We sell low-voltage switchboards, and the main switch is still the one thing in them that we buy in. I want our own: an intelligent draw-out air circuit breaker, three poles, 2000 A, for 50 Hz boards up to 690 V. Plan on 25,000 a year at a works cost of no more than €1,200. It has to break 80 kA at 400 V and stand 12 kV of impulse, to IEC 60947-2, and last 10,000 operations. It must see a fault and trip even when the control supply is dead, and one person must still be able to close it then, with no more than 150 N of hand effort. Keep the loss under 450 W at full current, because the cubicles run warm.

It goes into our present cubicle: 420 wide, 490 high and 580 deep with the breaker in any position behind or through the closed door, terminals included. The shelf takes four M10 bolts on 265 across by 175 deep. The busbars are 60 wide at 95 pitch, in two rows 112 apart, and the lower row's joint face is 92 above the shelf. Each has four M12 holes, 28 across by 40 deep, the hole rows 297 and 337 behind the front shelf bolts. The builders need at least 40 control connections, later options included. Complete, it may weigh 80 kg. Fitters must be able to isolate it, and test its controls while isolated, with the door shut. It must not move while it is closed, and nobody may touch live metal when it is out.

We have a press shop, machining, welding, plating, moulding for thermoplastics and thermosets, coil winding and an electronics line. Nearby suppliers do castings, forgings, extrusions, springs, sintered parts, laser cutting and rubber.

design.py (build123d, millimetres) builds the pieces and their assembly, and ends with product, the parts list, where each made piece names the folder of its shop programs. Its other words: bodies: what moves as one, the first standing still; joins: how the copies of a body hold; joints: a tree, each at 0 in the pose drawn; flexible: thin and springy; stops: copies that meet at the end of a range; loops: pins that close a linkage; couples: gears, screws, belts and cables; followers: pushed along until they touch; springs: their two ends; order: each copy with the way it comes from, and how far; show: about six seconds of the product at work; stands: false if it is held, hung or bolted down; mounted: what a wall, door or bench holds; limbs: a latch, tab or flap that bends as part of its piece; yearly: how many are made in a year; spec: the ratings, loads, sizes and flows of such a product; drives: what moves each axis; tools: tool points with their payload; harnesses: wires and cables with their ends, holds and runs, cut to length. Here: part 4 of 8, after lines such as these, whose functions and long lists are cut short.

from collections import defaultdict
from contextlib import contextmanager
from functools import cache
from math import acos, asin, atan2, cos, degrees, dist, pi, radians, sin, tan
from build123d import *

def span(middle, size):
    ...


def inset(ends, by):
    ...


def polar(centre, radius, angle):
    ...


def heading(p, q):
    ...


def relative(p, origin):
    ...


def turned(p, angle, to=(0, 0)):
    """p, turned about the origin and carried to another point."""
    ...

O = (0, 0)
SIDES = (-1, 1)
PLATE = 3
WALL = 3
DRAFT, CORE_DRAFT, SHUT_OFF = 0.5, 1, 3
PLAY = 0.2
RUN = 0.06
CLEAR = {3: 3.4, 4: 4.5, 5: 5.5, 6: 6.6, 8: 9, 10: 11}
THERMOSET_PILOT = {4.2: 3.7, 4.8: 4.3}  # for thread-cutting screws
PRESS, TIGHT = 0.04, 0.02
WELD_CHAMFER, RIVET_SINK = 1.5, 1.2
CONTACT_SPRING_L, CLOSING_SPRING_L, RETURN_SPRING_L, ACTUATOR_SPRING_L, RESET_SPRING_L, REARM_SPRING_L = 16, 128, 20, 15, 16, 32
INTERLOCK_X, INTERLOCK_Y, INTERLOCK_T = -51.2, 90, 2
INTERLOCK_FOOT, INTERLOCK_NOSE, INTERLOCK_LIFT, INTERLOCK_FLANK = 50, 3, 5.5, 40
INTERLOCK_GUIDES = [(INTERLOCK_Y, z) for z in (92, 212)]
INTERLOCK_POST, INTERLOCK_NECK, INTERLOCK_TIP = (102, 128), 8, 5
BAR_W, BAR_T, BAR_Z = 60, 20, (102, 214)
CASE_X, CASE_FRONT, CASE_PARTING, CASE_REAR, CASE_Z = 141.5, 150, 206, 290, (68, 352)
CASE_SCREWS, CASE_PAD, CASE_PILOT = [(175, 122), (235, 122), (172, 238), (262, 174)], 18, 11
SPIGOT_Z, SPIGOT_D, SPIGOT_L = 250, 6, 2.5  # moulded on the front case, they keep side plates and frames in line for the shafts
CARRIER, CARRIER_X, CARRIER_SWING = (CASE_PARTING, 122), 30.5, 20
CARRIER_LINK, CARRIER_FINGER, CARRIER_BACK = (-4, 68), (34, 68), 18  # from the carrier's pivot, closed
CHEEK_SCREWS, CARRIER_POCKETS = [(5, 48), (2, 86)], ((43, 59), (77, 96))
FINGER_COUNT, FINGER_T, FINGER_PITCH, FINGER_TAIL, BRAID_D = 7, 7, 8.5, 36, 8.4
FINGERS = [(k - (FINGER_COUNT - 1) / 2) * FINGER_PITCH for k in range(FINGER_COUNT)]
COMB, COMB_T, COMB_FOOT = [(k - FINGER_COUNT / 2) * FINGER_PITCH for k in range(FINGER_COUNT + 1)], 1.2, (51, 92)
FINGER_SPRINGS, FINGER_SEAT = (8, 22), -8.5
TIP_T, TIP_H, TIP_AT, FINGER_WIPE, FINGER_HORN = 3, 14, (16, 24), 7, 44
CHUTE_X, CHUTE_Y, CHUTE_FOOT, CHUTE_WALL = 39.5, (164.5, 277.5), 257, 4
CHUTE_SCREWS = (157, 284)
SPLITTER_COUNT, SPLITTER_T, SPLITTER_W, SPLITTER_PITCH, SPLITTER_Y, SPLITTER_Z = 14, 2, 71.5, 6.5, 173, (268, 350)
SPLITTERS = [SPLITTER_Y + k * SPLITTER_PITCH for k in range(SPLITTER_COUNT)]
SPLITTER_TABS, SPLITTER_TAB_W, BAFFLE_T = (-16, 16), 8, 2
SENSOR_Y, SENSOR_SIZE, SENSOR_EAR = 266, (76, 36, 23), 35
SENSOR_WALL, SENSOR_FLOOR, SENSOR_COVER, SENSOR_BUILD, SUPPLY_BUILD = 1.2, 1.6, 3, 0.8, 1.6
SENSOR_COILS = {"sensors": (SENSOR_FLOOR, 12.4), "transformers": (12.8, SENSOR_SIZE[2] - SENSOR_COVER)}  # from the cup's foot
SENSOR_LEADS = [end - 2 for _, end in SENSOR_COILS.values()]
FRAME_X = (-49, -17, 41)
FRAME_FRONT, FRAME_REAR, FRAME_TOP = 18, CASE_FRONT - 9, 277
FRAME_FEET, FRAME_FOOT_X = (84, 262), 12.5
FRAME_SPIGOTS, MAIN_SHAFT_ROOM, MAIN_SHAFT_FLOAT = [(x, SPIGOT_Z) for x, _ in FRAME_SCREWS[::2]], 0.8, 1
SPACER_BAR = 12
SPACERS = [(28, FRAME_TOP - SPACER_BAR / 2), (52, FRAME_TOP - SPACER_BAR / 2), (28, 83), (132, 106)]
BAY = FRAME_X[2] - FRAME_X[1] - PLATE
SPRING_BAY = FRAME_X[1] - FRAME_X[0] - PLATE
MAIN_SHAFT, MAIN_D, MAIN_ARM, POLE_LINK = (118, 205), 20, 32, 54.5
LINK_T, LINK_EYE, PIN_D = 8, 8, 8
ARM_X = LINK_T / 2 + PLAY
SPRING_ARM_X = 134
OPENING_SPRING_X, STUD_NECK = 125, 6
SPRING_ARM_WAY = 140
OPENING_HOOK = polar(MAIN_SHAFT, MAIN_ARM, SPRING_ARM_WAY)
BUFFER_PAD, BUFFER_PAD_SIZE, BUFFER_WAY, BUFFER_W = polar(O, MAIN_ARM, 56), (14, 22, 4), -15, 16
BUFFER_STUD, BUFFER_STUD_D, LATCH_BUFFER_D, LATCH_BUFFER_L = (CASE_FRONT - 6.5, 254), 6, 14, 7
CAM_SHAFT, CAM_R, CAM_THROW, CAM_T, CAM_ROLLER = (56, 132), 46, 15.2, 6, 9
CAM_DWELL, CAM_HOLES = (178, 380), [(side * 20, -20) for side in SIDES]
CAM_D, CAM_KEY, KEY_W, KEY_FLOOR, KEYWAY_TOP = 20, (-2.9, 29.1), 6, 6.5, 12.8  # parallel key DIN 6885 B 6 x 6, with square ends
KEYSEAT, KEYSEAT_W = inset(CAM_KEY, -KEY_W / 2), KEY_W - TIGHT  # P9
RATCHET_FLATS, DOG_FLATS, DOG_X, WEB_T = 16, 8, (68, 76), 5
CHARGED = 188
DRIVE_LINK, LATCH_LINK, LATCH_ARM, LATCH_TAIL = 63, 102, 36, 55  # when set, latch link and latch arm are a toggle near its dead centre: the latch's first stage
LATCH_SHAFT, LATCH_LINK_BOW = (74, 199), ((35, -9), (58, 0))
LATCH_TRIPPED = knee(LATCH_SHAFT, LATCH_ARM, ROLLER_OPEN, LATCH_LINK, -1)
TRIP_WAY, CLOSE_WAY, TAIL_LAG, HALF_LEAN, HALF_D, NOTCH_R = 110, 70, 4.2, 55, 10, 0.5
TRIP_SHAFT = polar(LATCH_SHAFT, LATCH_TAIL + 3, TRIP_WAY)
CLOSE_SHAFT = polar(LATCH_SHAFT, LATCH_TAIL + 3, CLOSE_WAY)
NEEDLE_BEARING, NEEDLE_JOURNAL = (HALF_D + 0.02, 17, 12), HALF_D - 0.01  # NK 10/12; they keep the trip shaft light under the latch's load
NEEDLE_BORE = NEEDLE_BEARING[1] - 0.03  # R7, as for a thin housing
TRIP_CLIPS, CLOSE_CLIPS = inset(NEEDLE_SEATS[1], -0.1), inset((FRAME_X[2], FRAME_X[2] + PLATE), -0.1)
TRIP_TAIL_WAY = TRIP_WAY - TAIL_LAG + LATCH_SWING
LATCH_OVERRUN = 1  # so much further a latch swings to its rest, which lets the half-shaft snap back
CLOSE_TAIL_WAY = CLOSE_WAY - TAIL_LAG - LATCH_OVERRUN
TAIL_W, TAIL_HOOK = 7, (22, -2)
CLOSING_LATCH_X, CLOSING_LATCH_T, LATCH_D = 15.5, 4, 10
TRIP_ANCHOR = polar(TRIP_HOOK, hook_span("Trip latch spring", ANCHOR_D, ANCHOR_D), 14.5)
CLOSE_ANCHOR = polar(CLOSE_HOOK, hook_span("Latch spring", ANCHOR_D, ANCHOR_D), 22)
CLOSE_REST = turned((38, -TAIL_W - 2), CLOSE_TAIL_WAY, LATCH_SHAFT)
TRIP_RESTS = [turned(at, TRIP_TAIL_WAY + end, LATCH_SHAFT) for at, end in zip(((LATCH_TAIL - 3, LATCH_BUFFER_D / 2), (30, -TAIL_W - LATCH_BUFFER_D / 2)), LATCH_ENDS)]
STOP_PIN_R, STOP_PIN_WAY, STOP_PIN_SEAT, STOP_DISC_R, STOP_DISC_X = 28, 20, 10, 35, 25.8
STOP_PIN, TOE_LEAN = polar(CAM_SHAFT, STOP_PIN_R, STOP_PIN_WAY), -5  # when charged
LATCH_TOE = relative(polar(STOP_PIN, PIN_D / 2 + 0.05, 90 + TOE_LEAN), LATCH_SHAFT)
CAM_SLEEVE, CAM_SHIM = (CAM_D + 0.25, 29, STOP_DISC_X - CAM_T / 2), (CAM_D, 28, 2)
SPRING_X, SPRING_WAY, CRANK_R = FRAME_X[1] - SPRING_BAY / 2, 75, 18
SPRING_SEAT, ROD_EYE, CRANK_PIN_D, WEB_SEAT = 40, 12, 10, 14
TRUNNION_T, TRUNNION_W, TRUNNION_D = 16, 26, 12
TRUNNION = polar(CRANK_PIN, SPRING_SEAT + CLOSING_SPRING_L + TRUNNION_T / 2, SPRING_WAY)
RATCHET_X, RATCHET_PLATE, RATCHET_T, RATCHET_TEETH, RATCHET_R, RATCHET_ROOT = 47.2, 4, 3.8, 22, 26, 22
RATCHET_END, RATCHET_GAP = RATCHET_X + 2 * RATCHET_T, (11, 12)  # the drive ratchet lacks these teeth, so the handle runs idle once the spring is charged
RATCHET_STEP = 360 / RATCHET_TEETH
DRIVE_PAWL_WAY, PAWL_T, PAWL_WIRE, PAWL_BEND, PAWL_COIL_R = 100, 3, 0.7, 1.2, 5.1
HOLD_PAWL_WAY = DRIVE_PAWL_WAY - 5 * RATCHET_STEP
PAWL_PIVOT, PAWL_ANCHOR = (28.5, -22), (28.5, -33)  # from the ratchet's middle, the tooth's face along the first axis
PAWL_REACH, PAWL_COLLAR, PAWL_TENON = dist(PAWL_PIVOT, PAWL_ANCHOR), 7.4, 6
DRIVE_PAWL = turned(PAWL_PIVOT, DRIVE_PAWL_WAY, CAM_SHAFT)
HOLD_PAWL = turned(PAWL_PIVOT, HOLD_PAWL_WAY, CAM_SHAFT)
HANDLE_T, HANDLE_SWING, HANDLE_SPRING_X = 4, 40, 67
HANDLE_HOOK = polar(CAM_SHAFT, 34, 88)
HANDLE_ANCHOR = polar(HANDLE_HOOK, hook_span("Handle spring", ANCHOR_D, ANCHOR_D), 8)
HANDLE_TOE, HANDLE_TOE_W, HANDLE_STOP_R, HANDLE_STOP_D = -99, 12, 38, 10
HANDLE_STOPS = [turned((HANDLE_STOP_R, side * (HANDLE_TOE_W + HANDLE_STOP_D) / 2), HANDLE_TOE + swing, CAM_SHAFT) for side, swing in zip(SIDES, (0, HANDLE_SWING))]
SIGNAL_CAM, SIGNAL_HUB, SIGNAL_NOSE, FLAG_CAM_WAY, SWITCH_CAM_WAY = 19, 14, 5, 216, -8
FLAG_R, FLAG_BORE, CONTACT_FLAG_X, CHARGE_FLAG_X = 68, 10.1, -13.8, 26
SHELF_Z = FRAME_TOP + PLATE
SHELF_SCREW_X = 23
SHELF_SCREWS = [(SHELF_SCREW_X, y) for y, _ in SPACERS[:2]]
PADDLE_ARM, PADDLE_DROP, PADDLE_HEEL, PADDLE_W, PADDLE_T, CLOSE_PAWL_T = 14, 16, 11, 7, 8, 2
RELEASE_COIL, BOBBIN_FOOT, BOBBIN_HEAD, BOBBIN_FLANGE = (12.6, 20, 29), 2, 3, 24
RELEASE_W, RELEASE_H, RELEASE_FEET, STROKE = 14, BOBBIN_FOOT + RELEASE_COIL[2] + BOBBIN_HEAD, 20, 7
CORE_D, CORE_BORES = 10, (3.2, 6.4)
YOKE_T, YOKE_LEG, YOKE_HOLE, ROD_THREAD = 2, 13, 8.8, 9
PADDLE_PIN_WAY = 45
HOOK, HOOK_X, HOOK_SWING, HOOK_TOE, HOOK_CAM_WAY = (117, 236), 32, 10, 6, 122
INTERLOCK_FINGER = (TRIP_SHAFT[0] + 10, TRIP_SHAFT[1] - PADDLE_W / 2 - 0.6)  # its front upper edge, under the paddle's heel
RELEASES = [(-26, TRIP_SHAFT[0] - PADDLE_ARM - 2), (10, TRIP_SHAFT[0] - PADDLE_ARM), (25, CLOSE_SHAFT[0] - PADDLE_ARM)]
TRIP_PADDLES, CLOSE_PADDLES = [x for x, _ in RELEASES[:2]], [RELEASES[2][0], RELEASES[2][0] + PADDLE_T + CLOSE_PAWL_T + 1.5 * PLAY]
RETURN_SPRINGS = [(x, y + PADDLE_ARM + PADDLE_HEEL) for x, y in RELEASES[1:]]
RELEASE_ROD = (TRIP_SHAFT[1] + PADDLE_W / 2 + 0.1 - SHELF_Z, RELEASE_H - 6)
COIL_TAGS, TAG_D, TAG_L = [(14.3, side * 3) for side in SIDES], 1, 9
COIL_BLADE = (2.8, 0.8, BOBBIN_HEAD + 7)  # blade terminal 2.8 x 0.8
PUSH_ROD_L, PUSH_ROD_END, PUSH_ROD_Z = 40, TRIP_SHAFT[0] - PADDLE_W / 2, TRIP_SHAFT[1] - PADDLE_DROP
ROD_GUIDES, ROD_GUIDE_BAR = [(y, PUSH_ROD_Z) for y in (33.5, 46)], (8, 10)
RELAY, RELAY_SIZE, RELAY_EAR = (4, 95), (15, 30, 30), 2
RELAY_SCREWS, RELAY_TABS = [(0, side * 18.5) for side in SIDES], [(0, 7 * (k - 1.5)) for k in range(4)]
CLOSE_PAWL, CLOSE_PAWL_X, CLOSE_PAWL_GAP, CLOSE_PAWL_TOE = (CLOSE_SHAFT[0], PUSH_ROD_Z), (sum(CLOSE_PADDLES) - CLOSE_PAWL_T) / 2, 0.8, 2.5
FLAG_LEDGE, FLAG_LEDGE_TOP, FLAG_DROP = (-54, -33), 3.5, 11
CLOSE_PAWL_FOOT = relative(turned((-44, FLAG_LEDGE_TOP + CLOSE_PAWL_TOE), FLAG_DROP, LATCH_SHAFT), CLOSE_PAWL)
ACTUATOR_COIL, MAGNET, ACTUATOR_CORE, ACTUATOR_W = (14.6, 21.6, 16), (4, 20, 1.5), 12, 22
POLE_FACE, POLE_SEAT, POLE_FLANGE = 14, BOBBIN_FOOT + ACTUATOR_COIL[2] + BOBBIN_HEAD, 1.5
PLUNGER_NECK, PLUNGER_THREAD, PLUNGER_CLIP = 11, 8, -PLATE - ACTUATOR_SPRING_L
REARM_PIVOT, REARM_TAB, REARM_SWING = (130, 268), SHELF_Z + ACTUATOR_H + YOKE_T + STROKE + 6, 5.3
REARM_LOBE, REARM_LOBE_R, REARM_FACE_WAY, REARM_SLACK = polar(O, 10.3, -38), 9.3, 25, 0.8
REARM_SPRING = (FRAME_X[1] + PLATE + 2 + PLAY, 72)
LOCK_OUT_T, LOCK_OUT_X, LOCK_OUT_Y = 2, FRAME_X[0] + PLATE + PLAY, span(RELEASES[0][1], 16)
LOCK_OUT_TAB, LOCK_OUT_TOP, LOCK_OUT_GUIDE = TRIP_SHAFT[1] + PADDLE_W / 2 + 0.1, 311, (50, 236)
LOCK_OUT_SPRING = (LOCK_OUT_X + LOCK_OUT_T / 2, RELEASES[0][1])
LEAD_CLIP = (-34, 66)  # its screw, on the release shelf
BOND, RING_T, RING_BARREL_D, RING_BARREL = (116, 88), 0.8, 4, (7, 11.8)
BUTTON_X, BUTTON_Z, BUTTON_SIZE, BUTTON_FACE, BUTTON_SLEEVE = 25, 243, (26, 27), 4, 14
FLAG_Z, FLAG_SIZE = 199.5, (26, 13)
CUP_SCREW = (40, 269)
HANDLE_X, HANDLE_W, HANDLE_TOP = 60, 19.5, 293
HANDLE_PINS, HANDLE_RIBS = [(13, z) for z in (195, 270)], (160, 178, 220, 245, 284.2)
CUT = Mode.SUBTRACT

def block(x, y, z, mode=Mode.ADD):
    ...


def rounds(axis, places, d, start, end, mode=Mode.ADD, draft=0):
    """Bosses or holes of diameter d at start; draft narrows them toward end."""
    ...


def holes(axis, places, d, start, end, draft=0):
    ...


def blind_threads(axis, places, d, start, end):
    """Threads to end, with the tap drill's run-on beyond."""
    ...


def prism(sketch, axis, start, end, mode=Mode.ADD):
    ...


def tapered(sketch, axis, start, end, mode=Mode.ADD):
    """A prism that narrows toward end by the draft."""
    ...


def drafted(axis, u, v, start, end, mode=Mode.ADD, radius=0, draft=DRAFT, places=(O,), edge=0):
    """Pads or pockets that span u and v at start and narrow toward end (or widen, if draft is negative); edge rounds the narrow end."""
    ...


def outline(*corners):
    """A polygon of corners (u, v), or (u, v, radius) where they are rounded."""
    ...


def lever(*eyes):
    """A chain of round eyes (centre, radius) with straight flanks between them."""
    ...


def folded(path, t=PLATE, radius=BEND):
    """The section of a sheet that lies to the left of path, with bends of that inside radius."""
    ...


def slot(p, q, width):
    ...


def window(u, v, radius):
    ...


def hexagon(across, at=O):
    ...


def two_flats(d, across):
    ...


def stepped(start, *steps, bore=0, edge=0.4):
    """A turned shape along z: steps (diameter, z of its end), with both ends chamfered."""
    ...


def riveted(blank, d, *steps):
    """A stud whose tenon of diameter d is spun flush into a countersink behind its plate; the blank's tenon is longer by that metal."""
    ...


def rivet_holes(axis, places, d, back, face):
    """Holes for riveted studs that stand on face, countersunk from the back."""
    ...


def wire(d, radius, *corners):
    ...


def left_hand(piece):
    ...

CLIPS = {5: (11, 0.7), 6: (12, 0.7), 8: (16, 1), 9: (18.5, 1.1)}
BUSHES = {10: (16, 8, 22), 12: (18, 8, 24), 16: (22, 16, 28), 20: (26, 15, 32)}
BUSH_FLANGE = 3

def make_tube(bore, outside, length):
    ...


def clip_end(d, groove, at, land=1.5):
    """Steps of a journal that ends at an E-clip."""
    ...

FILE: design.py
@cache
def carrier_moulding():
    y, z = CARRIER_FINGER
    with BuildPart() as carrier:
        prism(outline((-13, 56, 4), (0, 39.3, 3), (y - 10, 39), (y - 10, 46), (CARRIER_BACK, 50), (CARRIER_BACK, 100), (2, 99.7, 3), (-13, 82, 4)), "x", -CARRIER_X, CARRIER_X)
        drafted("y", span(0, LINK_T + 0.8), span(CARRIER_LINK[1], 28), -13, CARRIER_LINK[0] + 9.5, CUT)
        for ends in CARRIER_POCKETS:  # the rib between them bears on the link's pin
            drafted("y", span(0, 11), ends, -13, CARRIER_LINK[0] + 10, CUT, 2, places=[(side * 12.5, 0) for side in SIDES])
        holes("y", [(x, z + up) for x in FINGERS for up in FINGER_SPRINGS], 7.35, CARRIER_BACK, y + FINGER_SEAT - CONTACT_SPRING_L, DRAFT)
        for side in SIDES:
            holes("x", CHEEK_SCREWS, THERMOSET_PILOT[4.2], side * CARRIER_X, side * (CARRIER_X - CASE_PILOT), DRAFT)
            holes("x", [CARRIER_LINK], PIN_D - 2, side * CARRIER_X, side * CARRIER_X / 2, DRAFT)  # cored for the drill
    return carrier.part


@cache
def make_carrier():
    moulding = carrier_moulding()
    with BuildPart() as carrier:
        add(moulding)
        holes("x", [CARRIER_LINK], PIN_D, -CARRIER_X, CARRIER_X)
    return carrier.part


@cache
def make_carrier_cheek():
    y, z = CARRIER_FINGER
    with BuildPart() as cheek:
        prism(lever((O, 10), ((3, 60), 15)), "z", 0, PLATE)
        prism(outline((-14, 52, 4), (8, 34), (y + 9, z - 8, 5), (y + 9, z + 8, 5), (10, 96, 5), (-2, 96, 4), (-14, 80, 4)), "z", 0, PLATE)
        holes("z", [O], 10.1, 0, PLATE)
        holes("z", [CARRIER_LINK, CARRIER_FINGER], PIN_D, 0, PLATE)
        holes("z", CHEEK_SCREWS, CLEAR[4], 0, PLATE)
    return cheek.part


@cache
def make_comb_web():
    """One stands on each side of each finger, and leads its 2 kN of a short circuit from the pin into the carrier's back."""
    (y, z), (low, high) = CARRIER_FINGER, COMB_FOOT
    with BuildPart() as web:
        prism(outline((CARRIER_BACK, low, 1), (y + 9, z - 10, 5), (y + 9, z + 7, 5), (CARRIER_BACK, high, 1)), "z", 0, COMB_T)
        holes("z", [CARRIER_FINGER], PIN_D + 0.1, 0, COMB_T)
    return web.part


@cache
def make_contact_finger(wipe, horn):
    seat = [turned((TIP_AT[0], z), -wipe) for z in span(TIP_AT[1], TIP_H + 2)]
    notches = [corner for z in FINGER_SPRINGS[::-1] for corner in ((-10, z + 6), (FINGER_SEAT, z + 4), (FINGER_SEAT, z - 4), (-10, z - 6))]
    with BuildPart() as finger:
        prism(outline((-10, -FINGER_TAIL, 1), (10, -FINGER_TAIL, 1), (10, 4, 6), *seat, (11, horn, 2), (4, horn, 2), (-10, 30, 4), *notches), "z", 0, FINGER_T)
        holes("z", [O], PIN_D, 0, FINGER_T)
    return finger.part


@cache
def make_pole_link():
    ends = [O, (POLE_LINK, 0)]
    with BuildPart() as link:
        extrude(Pos(0, 0, LINK_T / 2) * slot(*ends, 18), LINK_T / 2, both=True, taper=1)
        for face, floor in ((0, 2), (LINK_T, LINK_T - 2)):  # lengthen the creepage path
            drafted("z", span(POLE_LINK / 2, 8), span(0, 10), face, floor, CUT, 1.5, 3, [(k * 11, 0) for k in (-1, 0, 1)])
        holes("z", ends, PIN_D, 0, LINK_T)
    return link.part


@cache
def make_drive_link():
    ends = [O, (DRIVE_LINK, 0)]
    with BuildPart() as link:
        prism(slot(*ends, 2 * LINK_EYE), "z", 0, PLATE)
        holes("z", ends, PIN_D, 0, PLATE)
    return link.part


@cache
def make_latch_link():
    """Bowed round the latch shaft, which its line of pull passes at 8."""
    end = (LATCH_LINK, 0)
    with BuildPart() as link:
        prism(lever((O, LINK_EYE), *[(at, LINK_EYE - 1) for at in LATCH_LINK_BOW], (end, LINK_EYE)), "z", 0, PLATE)
        holes("z", [O, end], PIN_D, 0, PLATE)
    return link.part


@cache
def make_headed_pin(grip):
    with BuildPart() as pin:
        stepped(-2, (12, 0), *clip_end(PIN_D, 6, grip))
    return pin.part


@cache
def make_chute_body():
    top, across = CASE_Z[1], span(0, 2 * CHUTE_X)
    with BuildPart() as chute:
        drafted("z", across, CHUTE_Y, top, CHUTE_FOOT, radius=3)
        drafted("z", inset(across, -5), (CASE_FRONT + 0.5, CASE_REAR + 0.5), top, top + CHUTE_WALL, radius=4)
        drafted("z", inset(across, CHUTE_WALL + 1), inset(CHUTE_Y, CHUTE_WALL), top + CHUTE_WALL, CHUTE_FOOT, CUT, 1)
        drafted("z", span(0, SPLITTER_W + PLAY), span(0, SPLITTER_T + PLAY), SPLITTER_Z[0], top + CHUTE_WALL, CUT, draft=-DRAFT, places=[(0, y) for y in SPLITTERS])
        holes("z", [(0, y) for y in CHUTE_SCREWS], CLEAR[5], top + CHUTE_WALL, top, DRAFT)
    return chute.part


@cache
def make_splitter():
    foot, top = SPLITTER_Z
    low = SPLITTER_W / 2
    high = low + (top - foot) * tan(radians(DRAFT))
    with BuildPart() as plate:
        prism(outline((-low, foot), (low, foot), (high, top), (-high, top)), "z", 0, SPLITTER_T)
        prism(outline((-27, foot), (27, foot), (5, foot + 28, 4), (5, foot + 44, 2), (0, foot + 44, 2), (0, foot + 30, 4)), "z", 0, SPLITTER_T, CUT)
        for x in SPLITTER_TABS:
            block(span(x, SPLITTER_TAB_W), (top, top + BAFFLE_T), (0, SPLITTER_T))
    return plate.part


@cache
def make_chute_baffle():  # spaces the splitters by their tabs; its vents are staggered against the lid's
    with BuildPart() as baffle:
        prism(window(span(0, 2 * (CHUTE_X - CHUTE_WALL - 1.3)), inset(CHUTE_Y, CHUTE_WALL + 0.3), 2), "z", 0, BAFFLE_T)
        with Locations([(x, y, 0) for x in SPLITTER_TABS for y in SPLITTERS]):
            Box(SPLITTER_TAB_W + 0.4, SPLITTER_T + PLAY, 2 * BAFFLE_T, mode=CUT)
        for x, wide in ((-26.5, 5), (0, 12), (26.5, 5)):
            for ends in ((SPLITTERS[0], SPLITTERS[7] - 1.5), (SPLITTERS[7] + 1.5, SPLITTERS[-1] + 10)):
                prism(window(span(x, wide), ends, 0), "z", 0, BAFFLE_T, CUT)
    return baffle.part


@cache
def make_chute_lid():
    seat, across, rim = CASE_Z[1] + CHUTE_WALL, span(0, 2 * CHUTE_X), SPLITTER_Z[1] + BAFFLE_T
    screws = [(0, y) for y in CHUTE_SCREWS]
    with BuildPart() as lid:
        drafted("z", inset(across, -5), (CASE_FRONT + 0.5, CASE_REAR + 0.5), seat, seat + 12, radius=4, edge=1)
        drafted("z", inset(across, CHUTE_WALL + 1.3), inset(CHUTE_Y, CHUTE_WALL + 0.3), seat, rim, radius=2)
        drafted("z", inset(across, CHUTE_WALL + 4), inset(CHUTE_Y, CHUTE_WALL + 3), rim, seat + 8, CUT, 2, edge=1.5)  # cooling space
        drafted("z", span(0, 17), span(sum(CHUTE_Y) / 2, 4.5), seat + 12, seat + 8, CUT, 0, 2, [(x, (k - 5.5) * 8) for x in SPLITTER_TABS for k in range(12)])
        holes("z", screws, CLEAR[5], seat + 8, seat, DRAFT)
        holes("z", screws, 9.8, seat + 12, seat + 8, 1)
    return lid.part


def sensor_ring(shrink, start, end, mode=Mode.ADD, draft=0):
    """The ring round a lower bar, made thinner by shrink from both sides at start; draft thins it toward end."""
    with BuildSketch(mode=Mode.PRIVATE) as ring:
        RectangleRounded(SENSOR_SIZE[0] - 2 * shrink, SENSOR_SIZE[1] - 2 * shrink, 8 - shrink)
        RectangleRounded(BAR_W + 1 + 2 * shrink, BAR_T + 1 + 2 * shrink, 0.5 + shrink, mode=CUT)  # CT window for a bar 60 x 20
    extrude(Plane((0, 0, start), x_dir=(1, 0, 0), z_dir=(0, 0, end - start)) * ring.sketch, abs(end - start), taper=draft, mode=mode)


@cache
def make_sensor_cup():
    _, height, depth = SENSOR_SIZE
    with BuildPart() as cup:
        sensor_ring(0, 0, depth, draft=DRAFT)
        sensor_ring(SENSOR_WALL, depth, SENSOR_FLOOR, CUT, DRAFT)
        prism(window(span(0, 54), (-SENSOR_EAR - 6, 4 - height / 2), 3), "z", 0, SENSOR_FLOOR)  # also covers the lower bar's screws
        holes("z", [(0, -SENSOR_EAR)], CLEAR[4], 0, SENSOR_FLOOR)
        drafted("z", span(0, 5), span(height / 2, 4), depth, SENSOR_LEADS[0] - 1.2, CUT, draft=1)
    return cup.part


@cache
def make_sensor_former():  # the air core of a Rogowski coil
    with BuildPart() as former:
        sensor_ring(SENSOR_WALL + PLAY + SENSOR_BUILD, *inset(SENSOR_COILS["sensors"], SENSOR_BUILD), draft=DRAFT)
    return former.part


def ring_winding(core, ends):
    with BuildPart() as winding:
        sensor_ring(SENSOR_WALL + PLAY, *ends)
        add(core, mode=CUT)
        block(span(0, 5), (SENSOR_SIZE[1] / 2 - 4, SENSOR_SIZE[1]), (ends[0], ends[1] - 2), CUT)  # between its first and last turn, where the leads leave and a former has its gate
    return winding.part


@cache
def make_sensor_winding():
    return ring_winding(make_sensor_former(), SENSOR_COILS["sensors"])


@cache
def make_supply_core():  # of the transformer that feeds the controller from the main current; it saturates, and so limits the power
    with BuildPart() as core:
        sensor_ring(SENSOR_WALL + PLAY + SUPPLY_BUILD, *inset(SENSOR_COILS["transformers"], SUPPLY_BUILD))
    return core.part


@cache
def make_supply_winding():
    return ring_winding(make_supply_core(), SENSOR_COILS["transformers"])


@cache
def make_sensor_potting():
    with BuildPart() as resin:
        sensor_ring(SENSOR_WALL, SENSOR_SIZE[2], SENSOR_SIZE[2] - SENSOR_COVER, draft=DRAFT)
    return resin.part


# Operating mechanism


@cache
def frame_plate(feet):
    rear, stop = FRAME_REAR, BUTTON_SLEEVE + 2 + STROKE
    low, high = span(BUTTON_Z, 30)
    with BuildPart() as frame:
        prism(outline(
            (FRAME_FRONT, 75, 3), (70, 75), (73, 72), (rear, 72), (rear, FRAME_TOP - 3), (TRUNNION[0] + 16, TRUNNION[1] + 14, 8), (TRUNNION[0] - 12, TRUNNION[1] + 14, 8),
            (TRUNNION[0] - 12, FRAME_TOP, 1.5), (FRAME_FRONT, FRAME_TOP, 3), (FRAME_FRONT, high, 1.5), (stop, high, 1.5), (stop, low, 1.5), (FRAME_FRONT, low, 1.5)), "x", 0, PLATE)
        prism(slot(MAIN_SHAFT, (CASE_FRONT, MAIN_SHAFT[1]), MAIN_D + MAIN_SHAFT_ROOM), "x", 0, PLATE, CUT)  # meets the shaft only when a short circuit bends it
        holes("x", SPACERS, CLEAR[5], 0, PLATE)
        for z in feet:
            prism(folded([(PLATE, FRAME_REAR), (PLATE, CASE_FRONT - PLATE), (FRAME_FOOT_X + 9, CASE_FRONT - PLATE)]), "z", min(z - 12, SPIGOT_Z - 8), z + 12)
            holes("y", [(FRAME_FOOT_X, z)], CLEAR[6], CASE_FRONT - PLATE, CASE_FRONT)
    return frame.part


def drilled_frame(plate, *groups):
    with BuildPart() as frame:
        add(plate)
        for places, d in groups:
            holes("x", places, d, 0, PLATE)
    return frame.part


SHAFT_SEATS = ([CAM_SHAFT], BUSHES[20][0]), ([LATCH_SHAFT], PIN_D), ([CLOSE_SHAFT], HALF_D), ([TRIP_SHAFT], NEEDLE_BORE)


@cache
def make_inner_frame():
    plate = drilled_frame(frame_plate(()), *SHAFT_SEATS, ([TRUNNION], TRUNNION_D), ([CLOSE_REST], 4), ([REARM_PIVOT], 6))
    with BuildPart() as frame:
        add(plate)
        rounds("x", TRIP_RESTS[:1], 3 * PIN_D, 0, PLATE)  # this buffer stands beyond the sweep of the latch links' eyes
        rivet_holes("x", TRIP_RESTS, PIN_D, 0, PLATE)
    return frame.part


@cache
def make_outer_frame_right():
    plate = drilled_frame(
        frame_plate(FRAME_FEET), *SHAFT_SEATS, ([HANDLE_ANCHOR, TRIP_ANCHOR, CLOSE_ANCHOR, CLOSE_REST, BOND, CUP_SCREW], 4),
        ([turned(PAWL_ANCHOR, HOLD_PAWL_WAY, CAM_SHAFT), turned((0, -PAWL_REACH), -HOOK_SWING, HOOK)], 3), (ROD_GUIDES[1:], CLEAR[4]))
    with BuildPart() as frame:
        add(plate)
        rivet_holes("x", HANDLE_STOPS, PIN_D, 0, PLATE)
        rivet_holes("x", [HOLD_PAWL], PAWL_TENON, 0, PLATE)
        rivet_holes("x", [HOOK], PAWL_TENON, PLATE, 0)
        holes("y", [(FRAME_FOOT_X, SPIGOT_Z)], SPIGOT_D + 0.1, CASE_FRONT - PLATE, CASE_FRONT)
    return frame.part


@cache
def make_outer_frame_left():
    y, z = INTERLOCK_FINGER
    plate = left_hand(drilled_frame(frame_plate(FRAME_FEET), ([TRUNNION], TRUNNION_D), ([*INTERLOCK_GUIDES, LOCK_OUT_GUIDE], 4), ([INTERLOCK_POST], 5), (ROD_GUIDES[:1], CLEAR[4])))
    with BuildPart() as frame:
        add(plate)
        prism(window((y - 1, y + INTERLOCK_T + 1.5), (z - INTERLOCK_NECK - 1.5, z + INTERLOCK_LIFT + 1.5), 1.5), "x", -PLATE, 0, CUT)
        prism(slot(*[(x, SPIGOT_Z) for x in span(-FRAME_FOOT_X, 0.8)], SPIGOT_D + 0.1), "y", CASE_FRONT - PLATE, CASE_FRONT, CUT)
    return frame.part


@cache
def make_frame_spacer():
    with BuildPart() as spacer:
        block(span(0, SPACER_BAR), span(0, SPACER_BAR), (0, BAY))
        blind_threads("z", [O], 5, 0, 11.5)
        blind_threads("z", [O], 5, BAY, BAY - 11.5)
        holes("y", [(0, SHELF_SCREW_X - FRAME_X[1] - PLATE)], 4, *span(0, SPACER_BAR))
    return spacer.part


@cache
def make_rod_guide(reach):
    """Stands on a frame, and leads a button's push rod close to its paddle."""
    with BuildPart() as guide:
        block(*[span(0, size) for size in ROD_GUIDE_BAR], (0, reach + 5.5))
        blind_threads("z", [O], 4, 0, 8.5)
        holes("x", [(0, reach)], CLEAR[4], *span(0, ROD_GUIDE_BAR[0]))
    return guide.part


@cache
def make_release_shelf():
    step, left, right, (x, y), (seat_x, seat_y) = TRUNNION[0] - 14, FRAME_X[0] - 1, FRAME_X[2] - 1, RELAY, REARM_SPRING
    with BuildPart() as shelf:
        prism(outline((left, 14, 3), (44, 14, 3), (44, step - 20, 2), (right, step - 16, 2), (right, y + 24, 3), (x - 8, y + 24, 3), (x - 8, seat_y + 9, 2), (seat_x - 8, seat_y + 9, 3), (seat_x - 8, 70, 3), (left, 70, 3)), "z", 0, PLATE)
        holes("z", [REARM_SPRING], 4, 0, PLATE)
        prism(window(span(LOCK_OUT_SPRING[0], PLATE), inset(LOCK_OUT_Y, -PLAY), 0.5), "z", 0, PLATE, CUT)
        holes("z", SHELF_SCREWS, CLEAR[4], 0, PLATE)
        holes("z", RELEASES[:1], PLUNGER_NECK, 0, PLATE)
        holes("z", RELEASES[1:], 8, 0, PLATE)
        holes("z", [turned(at, 0, RELAY) for at in RELAY_SCREWS], 3, 0, PLATE)
        holes("z", [(x, y + side * RELEASE_FEET) for x, y in RELEASES for side in SIDES] + RETURN_SPRINGS + [LEAD_CLIP], 3, 0, PLATE)
    return shelf.part


@cache
def make_main_shaft():
    shoulder = CASE_X - BUSH_FLANGE - MAIN_SHAFT_FLOAT / 2
    with BuildPart() as shaft:
        stepped(-shoulder - 15, (16 - RUN, -shoulder), (MAIN_D, shoulder), (16 - RUN, shoulder + 15))
    return shaft.part


@cache
def make_shaft_arm():
    with BuildPart() as arm:
        prism(lever((O, 15), ((MAIN_ARM, 0), 9)), "z", 0, PLATE)
        holes("z", [O], MAIN_D + 0.1, 0, PLATE)
        holes("z", [(MAIN_ARM, 0)], PIN_D, 0, PLATE)
    return arm.part


@cache
def make_signal_cam():
    with BuildPart() as cam:
        prism(lever((O, SIGNAL_HUB), ((SIGNAL_CAM, 0), SIGNAL_NOSE)), "z", 0, PLATE)
        holes("z", [O], MAIN_D + 0.1, 0, PLATE)
    return cam.part


@cache
def make_rearming_cam():
    """Its lobe works the rearming lever, and its nose the contact flag."""
    with BuildPart() as cam:
        prism(lever((REARM_LOBE, REARM_LOBE_R), (O, SIGNAL_HUB), (polar(O, SIGNAL_CAM, FLAG_CAM_WAY), SIGNAL_NOSE)), "z", 0, PLATE)
        holes("z", [O], MAIN_D + 0.1, 0, PLATE)
    return cam.part


@cache
def make_spring_stud(blank=False):
    near, far = (x - OPENING_SPRING_X for x in (SPRING_ARM_X, CASE_X))
    head, high = 1.5 * STUD_NECK, 1.5
    tenon = (-PLATE - high * (head / STUD_NECK) ** 2,) if blank else (-PLATE - high, (head, -PLATE))
    with BuildPart() as stud:
        stepped(*tenon, (STUD_NECK, 0), (10, near - 7.5), (STUD_NECK, far + 7.5), (PIN_D, far + 9.5))
    return stud.part


def on_buffer_pad(out, up):
    """A place about the main shaft, from the middle of the pad's face."""
    return turned((BUFFER_PAD_SIZE[2] / 2 + out, up), BUFFER_WAY, BUFFER_PAD)

@cache
def make_spring_arm():
    hook, (_, long, thick) = relative(OPENING_HOOK, MAIN_SHAFT), BUFFER_PAD_SIZE
    with BuildPart() as arm:
        prism(lever((O, 15), (hook, 9)), "z", 0, PLATE)
        prism(outline(on_buffer_pad(-thick, -long), (*on_buffer_pad(-thick, long / 2), 1.5), (*on_buffer_pad(-thick - 7, long / 2), 4), polar(O, 20, SPRING_ARM_WAY), O), "z", 0, PLATE)
        holes("z", [O], MAIN_D + 0.1, 0, PLATE)
        holes("z", [hook], STUD_NECK + 0.1, 0, PLATE)
    return arm.part


@cache
def make_buffer_pad():
    wide, long, thick = BUFFER_PAD_SIZE
    with BuildPart() as pad:
        prism(window(span(0, wide), span(0, long), 2), "z", 0, thick)
    return pad.part


@cache
def make_buffer():
    (y, z), back, reach = relative(BUFFER_STUD, MAIN_SHAFT), CASE_FRONT - MAIN_SHAFT[0], BUFFER_PAD_SIZE[1] / 2 + 2.5
    foot, ear = on_buffer_pad(0, -reach), back - y
    with BuildPart() as buffer:
        prism(outline((*foot, 1), (back, foot[1], 1), (back, z + ear, 1), (y - ear, z + ear, 5), (y - ear, z - ear / 2, 3), (*on_buffer_pad(0, reach + 1), 2)), "z", 0, BUFFER_W)
        holes("z", [(y, z)], BUFFER_STUD_D + 1, 0, BUFFER_W)
    return buffer.part


@cache
def make_buffer_stud():
    with BuildPart() as stud:
        stepped(-PLATE, (BUFFER_STUD_D + PRESS, 0), (BUFFER_STUD_D + 1, BUFFER_W), (12, BUFFER_W + 2))
    return stud.part


@cache
def make_latch_buffer_stud(blank=False):
    collar, end = span(-FRAME_X[1] - PLATE, LATCH_BUFFER_L)
    with BuildPart() as stud:
        riveted(blank, PIN_D, (12, collar), (PIN_D, end))
    return stud.part


def make_latch_buffer():
    return make_tube(PIN_D - 0.6, LATCH_BUFFER_D, LATCH_BUFFER_L)


@cache
def make_cam_shaft():
    web = FRAME_X[1] - BUSH_FLANGE - PLAY
    with BuildPart() as shaft:
        stepped(web - WEB_T, (WEB_SEAT, web), (CAM_D - RUN, RATCHET_END), (12 - RUN, DOG_X[1]))
        for side in SIDES:
            block(span(0, 14), span(side * (DOG_FLATS / 2 + 2), 4), DOG_X, CUT)  # dog for the motor
            block(span(0, 22), span(side * (RATCHET_FLATS / 2 + 2), 4), (RATCHET_X, 60), CUT)
        prism(slot(*[(0, x) for x in inset(KEYSEAT, KEYSEAT_W / 2)], KEYSEAT_W), "x", KEY_FLOOR, CAM_D, CUT)
    return shaft.part


def keyed_bore(t):
    holes("z", [O], CAM_D, 0, t)
    block((0, KEYWAY_TOP), span(0, KEY_W), (0, t), CUT)


@cache
def make_parallel_key():
    with BuildPart() as key:
        block((KEY_FLOOR, KEY_FLOOR + KEY_W), span(0, KEY_W), (0, CAM_KEY[1] - CAM_KEY[0]))
    return key.part


@cache
def make_cam_sleeve():  # the stop disc's hub, which spreads the blow at the end of a charge along the key
    bore, outside, length = CAM_SLEEVE
    with BuildPart() as sleeve:
        stepped(0, (outside, length), bore=bore)  # wider than the disc's, which centres the two
        keyed_bore(length)
    return sleeve.part


@cache
def make_crank_web():
    with BuildPart() as web:
        prism(lever((O, 14), ((CRANK_R, 0), 10)), "z", 0, WEB_T)
        for at, d, face in ((O, WEB_SEAT, 0), ((CRANK_R, 0), CRANK_PIN_D, WEB_T)):  # plug welds, dressed flush
            holes("z", [at], d, 0, WEB_T)
            chamfer(web.edges().filter_by(GeomType.CIRCLE).sort_by_distance((*at, face))[0], WELD_CHAMFER)
    return web.part


@cache
def make_crank_pin():
    with BuildPart() as pin:
        stepped(-WEB_T, (CRANK_PIN_D, 0), *clip_end(CRANK_PIN_D, 8, ROD_EYE + 3 * PLAY, 2))
    return pin.part


@cache
def make_closing_cam():
    start, end = CAM_DWELL
    centre = polar(O, CAM_THROW, end)
    flank = CAM_R - CAM_THROW
    foot = polar(centre, flank, start + 16)
    with BuildPart() as cam:
        with BuildSketch() as profile:
            with BuildLine():
                CenterArc(O, CAM_R, start, end - start)
                ThreePointArc(polar(O, CAM_R, end), polar(centre, flank, end + 70), foot)
                Line(foot, polar(O, CAM_R, start))
            make_face()
            for corner, radius in ((foot, 7), (polar(O, CAM_R, start), 1)):
                fillet(profile.vertices().sort_by_distance((*corner, 0))[0], radius)
        extrude(amount=CAM_T)
        keyed_bore(CAM_T)
        holes("z", CAM_HOLES, CLEAR[6], 0, CAM_T)  # hold it down while its profile is milled
    return cam.part


@cache
def make_cam_roller():
    with BuildPart() as roller:
        stepped(0, (2 * CAM_ROLLER - TIGHT, LINK_T), bore=PIN_D)
    return roller.part


@cache
def make_stop_disc():
    with BuildPart() as disc:
        rounds("z", [O], 2 * STOP_DISC_R, 0, CAM_T)
        prism(outline(*[turned(p, 98.5 - CHARGED) for p in ((28.6, -25), (40, -25), (40, 25), (28.6, 25))]), "z", 0, CAM_T, CUT)  # lets the charge flag drop
        holes("z", [polar(O, STOP_PIN_R, STOP_PIN_WAY - CHARGED)], STOP_PIN_SEAT, 0, CAM_T)
        keyed_bore(CAM_T)
    return disc.part


@cache
def make_stop_pin():
    far, near = (STOP_DISC_X - x for x in inset((CLOSING_LATCH_X, CLOSING_LATCH_X + CLOSING_LATCH_T), -0.8))
    with BuildPart() as pin:
        stepped(-PLATE, (STOP_PIN_SEAT, 0), (13, near), (PIN_D, far))
    return pin.part


@cache
def make_ratchet(gap=()):
    corners = []
    for k in range(RATCHET_TEETH):
        way = DRIVE_PAWL_WAY + k * RATCHET_STEP
        corners += [polar(O, RATCHET_ROOT, way)] if k in gap else [(*polar(O, RATCHET_ROOT, way), 0.5), polar(O, RATCHET_R, way), polar(O, RATCHET_R, way + 1.5)]
    with BuildPart() as wheel:
        prism(outline(*corners), "z", 0, RATCHET_T)
        prism(two_flats(CAM_D + 0.1, RATCHET_FLATS + 0.1), "z", 0, RATCHET_T, CUT)
    return wheel.part


@cache
def make_pawl():
    corners = [(22.5, -0.9), (27, -0.9, 1), (33.5, -12, 6), (33.5, -22), (25, -19), (26.3, -8, 6)]
    with BuildPart() as pawl:
        prism(outline(*[(*relative(c, PAWL_PIVOT), *c[2:]) for c in corners]), "z", 0, PAWL_T)
        rounds("z", [O], 12, 0, PAWL_T)
        holes("z", [O], 6, 0, PAWL_T)
    return pawl.part


@cache
def make_pawl_stud(blank=False):
    with BuildPart() as stud:
        riveted(blank, PAWL_TENON, (9, PAWL_COLLAR), *clip_end(6, 5, PAWL_COLLAR + PAWL_T + PLAY))
    return stud.part


def pawl_spring_legs(hand):
    """From the plate to the first turn, and from the last turn over the pawl's back."""
    x, y = anchor = ((3 - PAWL_WIRE) / 2, -PAWL_REACH)
    first = heading(O, anchor) + degrees(acos(PAWL_COIL_R / dist(O, anchor)))
    return ([(x, hand * y, -2.5), (x, hand * y, 1), (*polar(O, PAWL_COIL_R, hand * first), 1)],
            [(*turned((PAWL_COIL_R, hand * y), -1.6 * hand), z) for y, z in ((0, 3.4), (9, 3.4), (9, PAWL_COLLAR + PAWL_T + 0.6))])


@cache
def make_pawl_spring(hand):
    """A torsion spring of three turns on the stud's collar."""
    with BuildPart() as spring:
        stepped(0.6, (2 * PAWL_COIL_R + 0.8, 3.8), bore=2 * PAWL_COIL_R - 0.8, edge=0)
        for leg in pawl_spring_legs(hand):
            wire(PAWL_WIRE, PAWL_BEND, *leg)
    return spring.part


def handle_blade():
    return outline((7, HANDLE_TOP - 10), (7, 167, 10), polar(CAM_SHAFT, 28, 172), CAM_SHAFT, polar(CAM_SHAFT, 20, 100), (19, 180, 10), (19, HANDLE_TOP - 10))


@cache
def make_handle_lever():
    anchor = turned(PAWL_ANCHOR, DRIVE_PAWL_WAY, CAM_SHAFT)
    with BuildPart() as arm:
        prism(handle_blade(), "z", 0, HANDLE_T)
        rounds("z", [CAM_SHAFT], 34, 0, HANDLE_T)
        prism(outline(CAM_SHAFT, (*polar(CAM_SHAFT, 52, 42), 5), (*polar(CAM_SHAFT, 48, 70), 8), (*polar(CAM_SHAFT, 42, 104), 5)), "z", 0, HANDLE_T)
        prism(slot(CAM_SHAFT, polar(CAM_SHAFT, HANDLE_STOP_R + 2, HANDLE_TOE), HANDLE_TOE_W), "z", 0, HANDLE_T)
        for places, d in (([CAM_SHAFT], BUSHES[12][0]), ([HANDLE_HOOK], 4), ([anchor, *HANDLE_PINS], 3)):
            holes("z", places, d, 0, HANDLE_T)
        rivet_holes("z", [DRIVE_PAWL], PAWL_TENON, HANDLE_T, 0)
    return arm.part


@cache
def make_handle_stop(blank=False):
    middle = HANDLE_X - FRAME_X[2] - PLATE
    with BuildPart() as stud:
        riveted(blank, PIN_D, (15, middle - HANDLE_W / 2 - 0.75), (HANDLE_STOP_D, middle + HANDLE_T / 2 + 1))
    return stud.part


@cache
def make_spring_rod():
    with BuildPart() as rod:
        stepped(-10, (20, SPRING_SEAT - 4), (27, SPRING_SEAT), (17, SPRING_SEAT + 80), (11.9, SPRING_SEAT + CLOSING_SPRING_L + TRUNNION_T + 4), edge=1)
        for side in SIDES:
            block(span(side * ROD_EYE, ROD_EYE), span(0, 22), (-10, SPRING_SEAT - 4), CUT)
        holes("x", [O], CRANK_PIN_D, *span(0, ROD_EYE))
    return rod.part


@cache
def make_trunnion():
    with BuildPart() as trunnion:
        block(span(0, TRUNNION_T), span(0, TRUNNION_W), span(0, SPRING_BAY - 2 * PLAY))
        stepped(-SPRING_BAY / 2 - PLATE, (TRUNNION_D - RUN, SPRING_BAY / 2 + PLATE))
        holes("x", [O], TRUNNION_D, *span(0, TRUNNION_T))
    return trunnion.part


@cache
def make_latch_shaft():
    with BuildPart() as shaft:
        stepped(-PLATE, (PIN_D - RUN, 0), (LATCH_D - RUN, BAY), (PIN_D - RUN, BAY + PLATE))
    return shaft.part


def latch_tail(way, t):
    """Hub and tail of a latch; the tail's leading corner bears on a half-shaft."""
    corners = [(0, 8), (28, 3), (44, 0), (LATCH_TAIL, 0), (LATCH_TAIL - 0.2, -3), (LATCH_TAIL - 5, -TAIL_W), (28, -TAIL_W), (0, -9)]
    prism(outline(*[turned(p, way) for p in corners]), "z", 0, t)
    rounds("z", [O], 22, 0, t)
    holes("z", [O], LATCH_D, 0, t)
    holes("z", [turned(TAIL_HOOK, way)], 4, 0, t)


@cache
def make_trip_latch():
    eye = polar(O, LATCH_ARM, heading(LATCH_SHAFT, LATCH_TRIPPED))
    with BuildPart() as latch:
        prism(lever((O, 10), (eye, 6.5)), "z", 0, LINK_T)
        latch_tail(TRIP_TAIL_WAY, LINK_T)
        holes("z", [eye], PIN_D, 0, LINK_T)
    return latch.part


@cache
def make_closing_latch():
    toe, lean = turned(LATCH_TOE, -LATCH_OVERRUN), TOE_LEAN - LATCH_OVERRUN
    with BuildPart() as latch:
        prism(outline((-5, 0), polar(toe, -2, lean), (*polar(toe, 8, lean), 2), (9, 0)), "z", 0, CLOSING_LATCH_T)
        latch_tail(CLOSE_TAIL_WAY, CLOSING_LATCH_T)
    return latch.part


def half_shaft(d, start, clips, latch, way, paddles):
    """A shaft between two clips at the right frame, cut to half where the latch passes."""
    inner, outer = clips
    stepped(start, (d, inner - 1.05), (8, inner), *clip_end(d + RUN, 8, outer))
    with BuildPart(mode=Mode.PRIVATE) as notch:
        prism(window((-HALF_D, 0), inset(latch, -NOTCH_R), NOTCH_R), "y", -HALF_D, HALF_D)
    add(notch.part, (0, 0, way - HALF_LEAN), mode=CUT)
    for x in paddles:
        with Locations(Pos(0, 0, x) * Rot(0, 0, PADDLE_PIN_WAY) * Rot(0, 90, 0)):
            Hole(1.5)


@cache
def make_trip_shaft():
    with BuildPart() as shaft:
        half_shaft(NEEDLE_JOURNAL, TRIP_PADDLES[0] - 6, TRIP_CLIPS, span(0, LINK_T), TRIP_WAY, TRIP_PADDLES)
    return shaft.part


@cache
def make_close_shaft():
    with BuildPart() as shaft:
        half_shaft(HALF_D - RUN, FRAME_X[1], CLOSE_CLIPS, (CLOSING_LATCH_X, CLOSING_LATCH_X + CLOSING_LATCH_T), CLOSE_WAY, CLOSE_PADDLES)
    return shaft.part


def paddle_outline():
    half = PADDLE_W / 2
    with BuildSketch(mode=Mode.PRIVATE) as paddle:
        add(outline((-PADDLE_ARM - 5, -half, 1.5), (PADDLE_HEEL + 6, -half, 1.5), (PADDLE_HEEL + 6, half + 1.5, 0.8), (PADDLE_HEEL + 4, half + 1.5, 0.5), (PADDLE_HEEL + 3.4, half), (-PADDLE_ARM - 5, half, 1.5)))
        add(window((-half, half), (-PADDLE_DROP - 5, 0), 1.5))
        Circle(7.5)
    return paddle.sketch


@cache
def make_paddle():
    with BuildPart() as paddle:
        prism(paddle_outline(), "z", *span(0, PADDLE_T))
        for at, d in ((O, HALF_D), ((0, -PADDLE_DROP), 3)):
            holes("z", [at], d, *span(0, PADDLE_T))
        with Locations(Rot(0, 0, PADDLE_PIN_WAY) * Rot(0, 90, 0)):
            Hole(1.5)
    return paddle.part


@cache
def make_close_pawl():
    face, (low, high) = PUSH_ROD_END + CLOSE_PAWL_GAP - CLOSE_PAWL[0], (-1.5, 3.5)
    with BuildPart() as pawl:
        prism(outline((face + 6, low), (face + 9, low, 2), (face + 16, -4.5, 4), (4.5, -4.5, 4), (4.5, 4.5, 4), (face + 6, high)), "z", 0, CLOSE_PAWL_T)
        prism(lever(((-19, -1), 4), (CLOSE_PAWL_FOOT, CLOSE_PAWL_TOE)), "z", 0, CLOSE_PAWL_T)
        prism(folded([(face + 6, CLOSE_PAWL_T), (face, CLOSE_PAWL_T), (face, BUTTON_X - 4 - CLOSE_PAWL_X)], CLOSE_PAWL_T, 2), "y", low, high)
        holes("z", [O], 3 + PLAY, 0, CLOSE_PAWL_T)
    return pawl.part


@cache
def make_blocking_hook():
    """Falls over a paddle's heel while the poles are shut, so that the charged spring can't be let go a second time."""
    front, lip = CLOSE_SHAFT[0] + PADDLE_HEEL + 6 - HOOK[0], CLOSE_SHAFT[1] + PADDLE_W / 2 + 2 - HOOK[1]
    toe = turned(relative(polar(MAIN_SHAFT, SIGNAL_CAM + SIGNAL_NOSE + HOOK_TOE / 2, HOOK_CAM_WAY), HOOK), HOOK_SWING)
    with BuildPart() as hook:
        prism(outline((-5, 0), (5, 0), (5, 14, 8), (1, lip + 6, 3), (front - 3, lip + 6, 1), (front - 3, lip, 0.5), (front, lip), (front, 14, 8)), "z", 0, PAWL_T)
        prism(slot(O, toe, HOOK_TOE), "z", 0, PAWL_T)
        rounds("z", [O], 12, 0, PAWL_T)
        holes("z", [O], 6, 0, PAWL_T)
    return hook.part


def flag(x, face_x, ways, arm_way, hub):
    """A curved face on an arm, and its hub on the latch shaft; both taper away from the arm."""
    with BuildSketch(mode=Mode.PRIVATE) as face:
        Circle(FLAG_R)
        Circle(FLAG_R - 2.4, mode=CUT)
        add(outline(O, *[polar(O, 2 * FLAG_R, way) for way in ways]), mode=Mode.INTERSECT)
    tapered(lever((O, 8), (polar(O, FLAG_R - 3.5, arm_way), 3)), "z", x, x + WALL)
    for edge, end in zip(span(face_x, FLAG_SIZE[0] + 2), hub):
        tapered(face.sketch, "z", x, edge)
        if end != x:
            rounds("z", [O], 14.4, x, end, draft=DRAFT)
            holes("z", [O], FLAG_BORE, x, end, -DRAFT)


@cache
def make_contact_flag():
    edge = polar(MAIN_SHAFT, SIGNAL_CAM, FLAG_CAM_WAY)[1] - SIGNAL_NOSE - LATCH_SHAFT[1]
    with BuildPart() as sign:
        tapered(outline((-4, -4), (4, edge - 5, 3), (47, edge - 4, 1), (47, edge, 1), (12, edge, 3), (5, 0)), "z", CONTACT_FLAG_X, CONTACT_FLAG_X + WALL)
        flag(CONTACT_FLAG_X, -BUTTON_X, (173, 198), 195, (CONTACT_FLAG_X, -ARM_X))
    return sign.part


@cache
def make_charge_flag():
    y, z = polar(CAM_SHAFT, STOP_DISC_R + 3, 107)
    with BuildPart() as sign:
        tapered(lever(((-30, 0), 4), ((y - LATCH_SHAFT[0], z - LATCH_SHAFT[1]), 3)), "z", CHARGE_FLAG_X, CHARGE_FLAG_X + WALL)
        tapered(window(FLAG_LEDGE, (FLAG_LEDGE_TOP - 2, FLAG_LEDGE_TOP), 0.6), "z", CHARGE_FLAG_X + WALL, CLOSE_PAWL_X + 2 * CLOSE_PAWL_T)
        flag(CHARGE_FLAG_X, BUTTON_X, (162, 186), 180, (CLOSING_LATCH_X + CLOSING_LATCH_T + PLAY, FRAME_X[2] - PLAY))
    return sign.part


@cache
def make_yoke(width, height, hole):
    end = RELEASE_FEET + 3.5
    with BuildPart() as yoke:
        prism(folded([(-end, 0), (-YOKE_LEG, 0), (-YOKE_LEG, height), (YOKE_LEG, height), (YOKE_LEG, 0), (end, 0)], YOKE_T, 1.5), "x", *span(0, width))
        holes("z", [(0, side * RELEASE_FEET) for side in SIDES], CLEAR[3], 0, YOKE_T)
        holes("z", [O], hole, height, height + YOKE_T)
    return yoke.part


@cache
def make_bobbin(coil, core, width, height, blades=False):
    """For that winding and core, in a yoke of that width and height; its ledge takes two solder pins, or two blades."""
    bore, _, length = coil
    head = BOBBIN_FOOT + length
    top = head + BOBBIN_HEAD
    with BuildPart() as bobbin:
        stepped(0, (BOBBIN_FLANGE, BOBBIN_FOOT), (bore, head), (BOBBIN_FLANGE, head + 1.5), (bore, top), edge=0)
        block((bore / 2 + 1.7, COIL_TAGS[0][0] + (3 if blades else 2)), span(0, 10), (head, top))
        drafted("z", span(width / 2 + 1, 1.6), span(0, 10), head + 1, height + YOKE_T)  # bears on the yoke's edge, so that the bobbin can't turn
        for x, y in COIL_TAGS:
            seat = window(span(x, COIL_BLADE[0] - 2 * PRESS), span(y, COIL_BLADE[1]), 0) if blades else hexagon(TAG_D - 0.03, (x, y))
            prism(seat, "z", head, top, CUT)
        for end in (0, top):
            holes("z", [O], core + PLAY, top / 2, end, -DRAFT)
    return bobbin.part


@cache
def make_coil_blade():
    wide, thick, long = COIL_BLADE
    with BuildPart() as blade:
        prism(outline((-wide / 2, 0), (wide / 2, 0), (wide / 2, long, 0.6), (-wide / 2, long, 0.6)), "y", *span(0, thick))
    return blade.part


@cache
def make_release_core():
    pole = 2 + RETURN_SPRING_L - STROKE
    with BuildPart() as core:
        stepped(-PLATE, (8 + PRESS, 0), (CORE_D, pole), bore=CORE_BORES[0])
        holes("z", [O], CORE_BORES[1], pole, 2)
    return core.part


@cache
def make_release_plunger():
    pole = 2 + RETURN_SPRING_L
    with BuildPart() as plunger:
        stepped(pole, (CORE_D, RELEASE_H), (CORE_D - 1.5, RELEASE_H + 2 + STROKE))
        blind_threads("z", [O], 3, pole, RELEASE_ROD[1] + 1.5)
    return plunger.part


@cache
def make_release_rod():  # not magnetic, so that it doesn't bridge the air gap
    with BuildPart() as rod:
        stepped(RELEASE_ROD[0], (3, RELEASE_ROD[1]))
    return rod.part


@cache
def make_actuator_pole():
    with BuildPart() as pole:
        stepped(POLE_FACE, (ACTUATOR_CORE, POLE_SEAT), (MAGNET[1], POLE_SEAT + POLE_FLANGE), bore=CLEAR[3])
    return pole.part


@cache
def make_actuator_plunger():
    neck, groove = PLUNGER_NECK - 0.1, PLUNGER_CLIP - CLIPS[8][1]
    with BuildPart() as plunger:
        stepped(LOCK_OUT_TAB + LOCK_OUT_T + 0.1 - SHELF_Z, (9.5, groove), (8, PLUNGER_CLIP + 0.05), (neck, STROKE), (ACTUATOR_CORE, POLE_FACE))
        blind_threads("z", [O], 3, POLE_FACE, POLE_FACE - PLUNGER_THREAD)
    return plunger.part


@cache
def make_lock_out_bar():
    outer, inner, (front, rear), (y, z) = LOCK_OUT_X, LOCK_OUT_X + LOCK_OUT_T, LOCK_OUT_Y, LOCK_OUT_GUIDE
    (near, far), bend, middle, seat = span(y, 16), LOCK_OUT_TAB + 6, LOCK_OUT_SPRING[1], SHELF_Z + RESET_SPRING_L
    with BuildPart() as bar:
        prism(outline(
            (front, bend), (near, bend), (near, z - 8, 3), (far, z - 8, 3), (far, z + 16, 3), (rear, bend, 3), (rear, LOCK_OUT_TOP, 0.5), (front, LOCK_OUT_TOP, 2)), "x", outer, inner)
        prism(folded([(outer, bend), (outer, LOCK_OUT_TAB), (RELEASES[0][0] + 4.5, LOCK_OUT_TAB)], LOCK_OUT_T, 2), "y", front, middle)
        prism(slot((y, z - 0.1), (y, z + STROKE), 8.3), "x", outer, inner, CUT)
        prism(window(span(middle, 8), (SHELF_Z - 1, seat), 0), "x", outer, inner, CUT)  # for its spring, which stands on the shelf
        prism(outline((middle - 2, seat), (middle - 2, seat - 7, 1.5), (middle + 2, seat - 7, 1.5), (middle + 2, seat)), "x", outer, inner)
    return bar.part
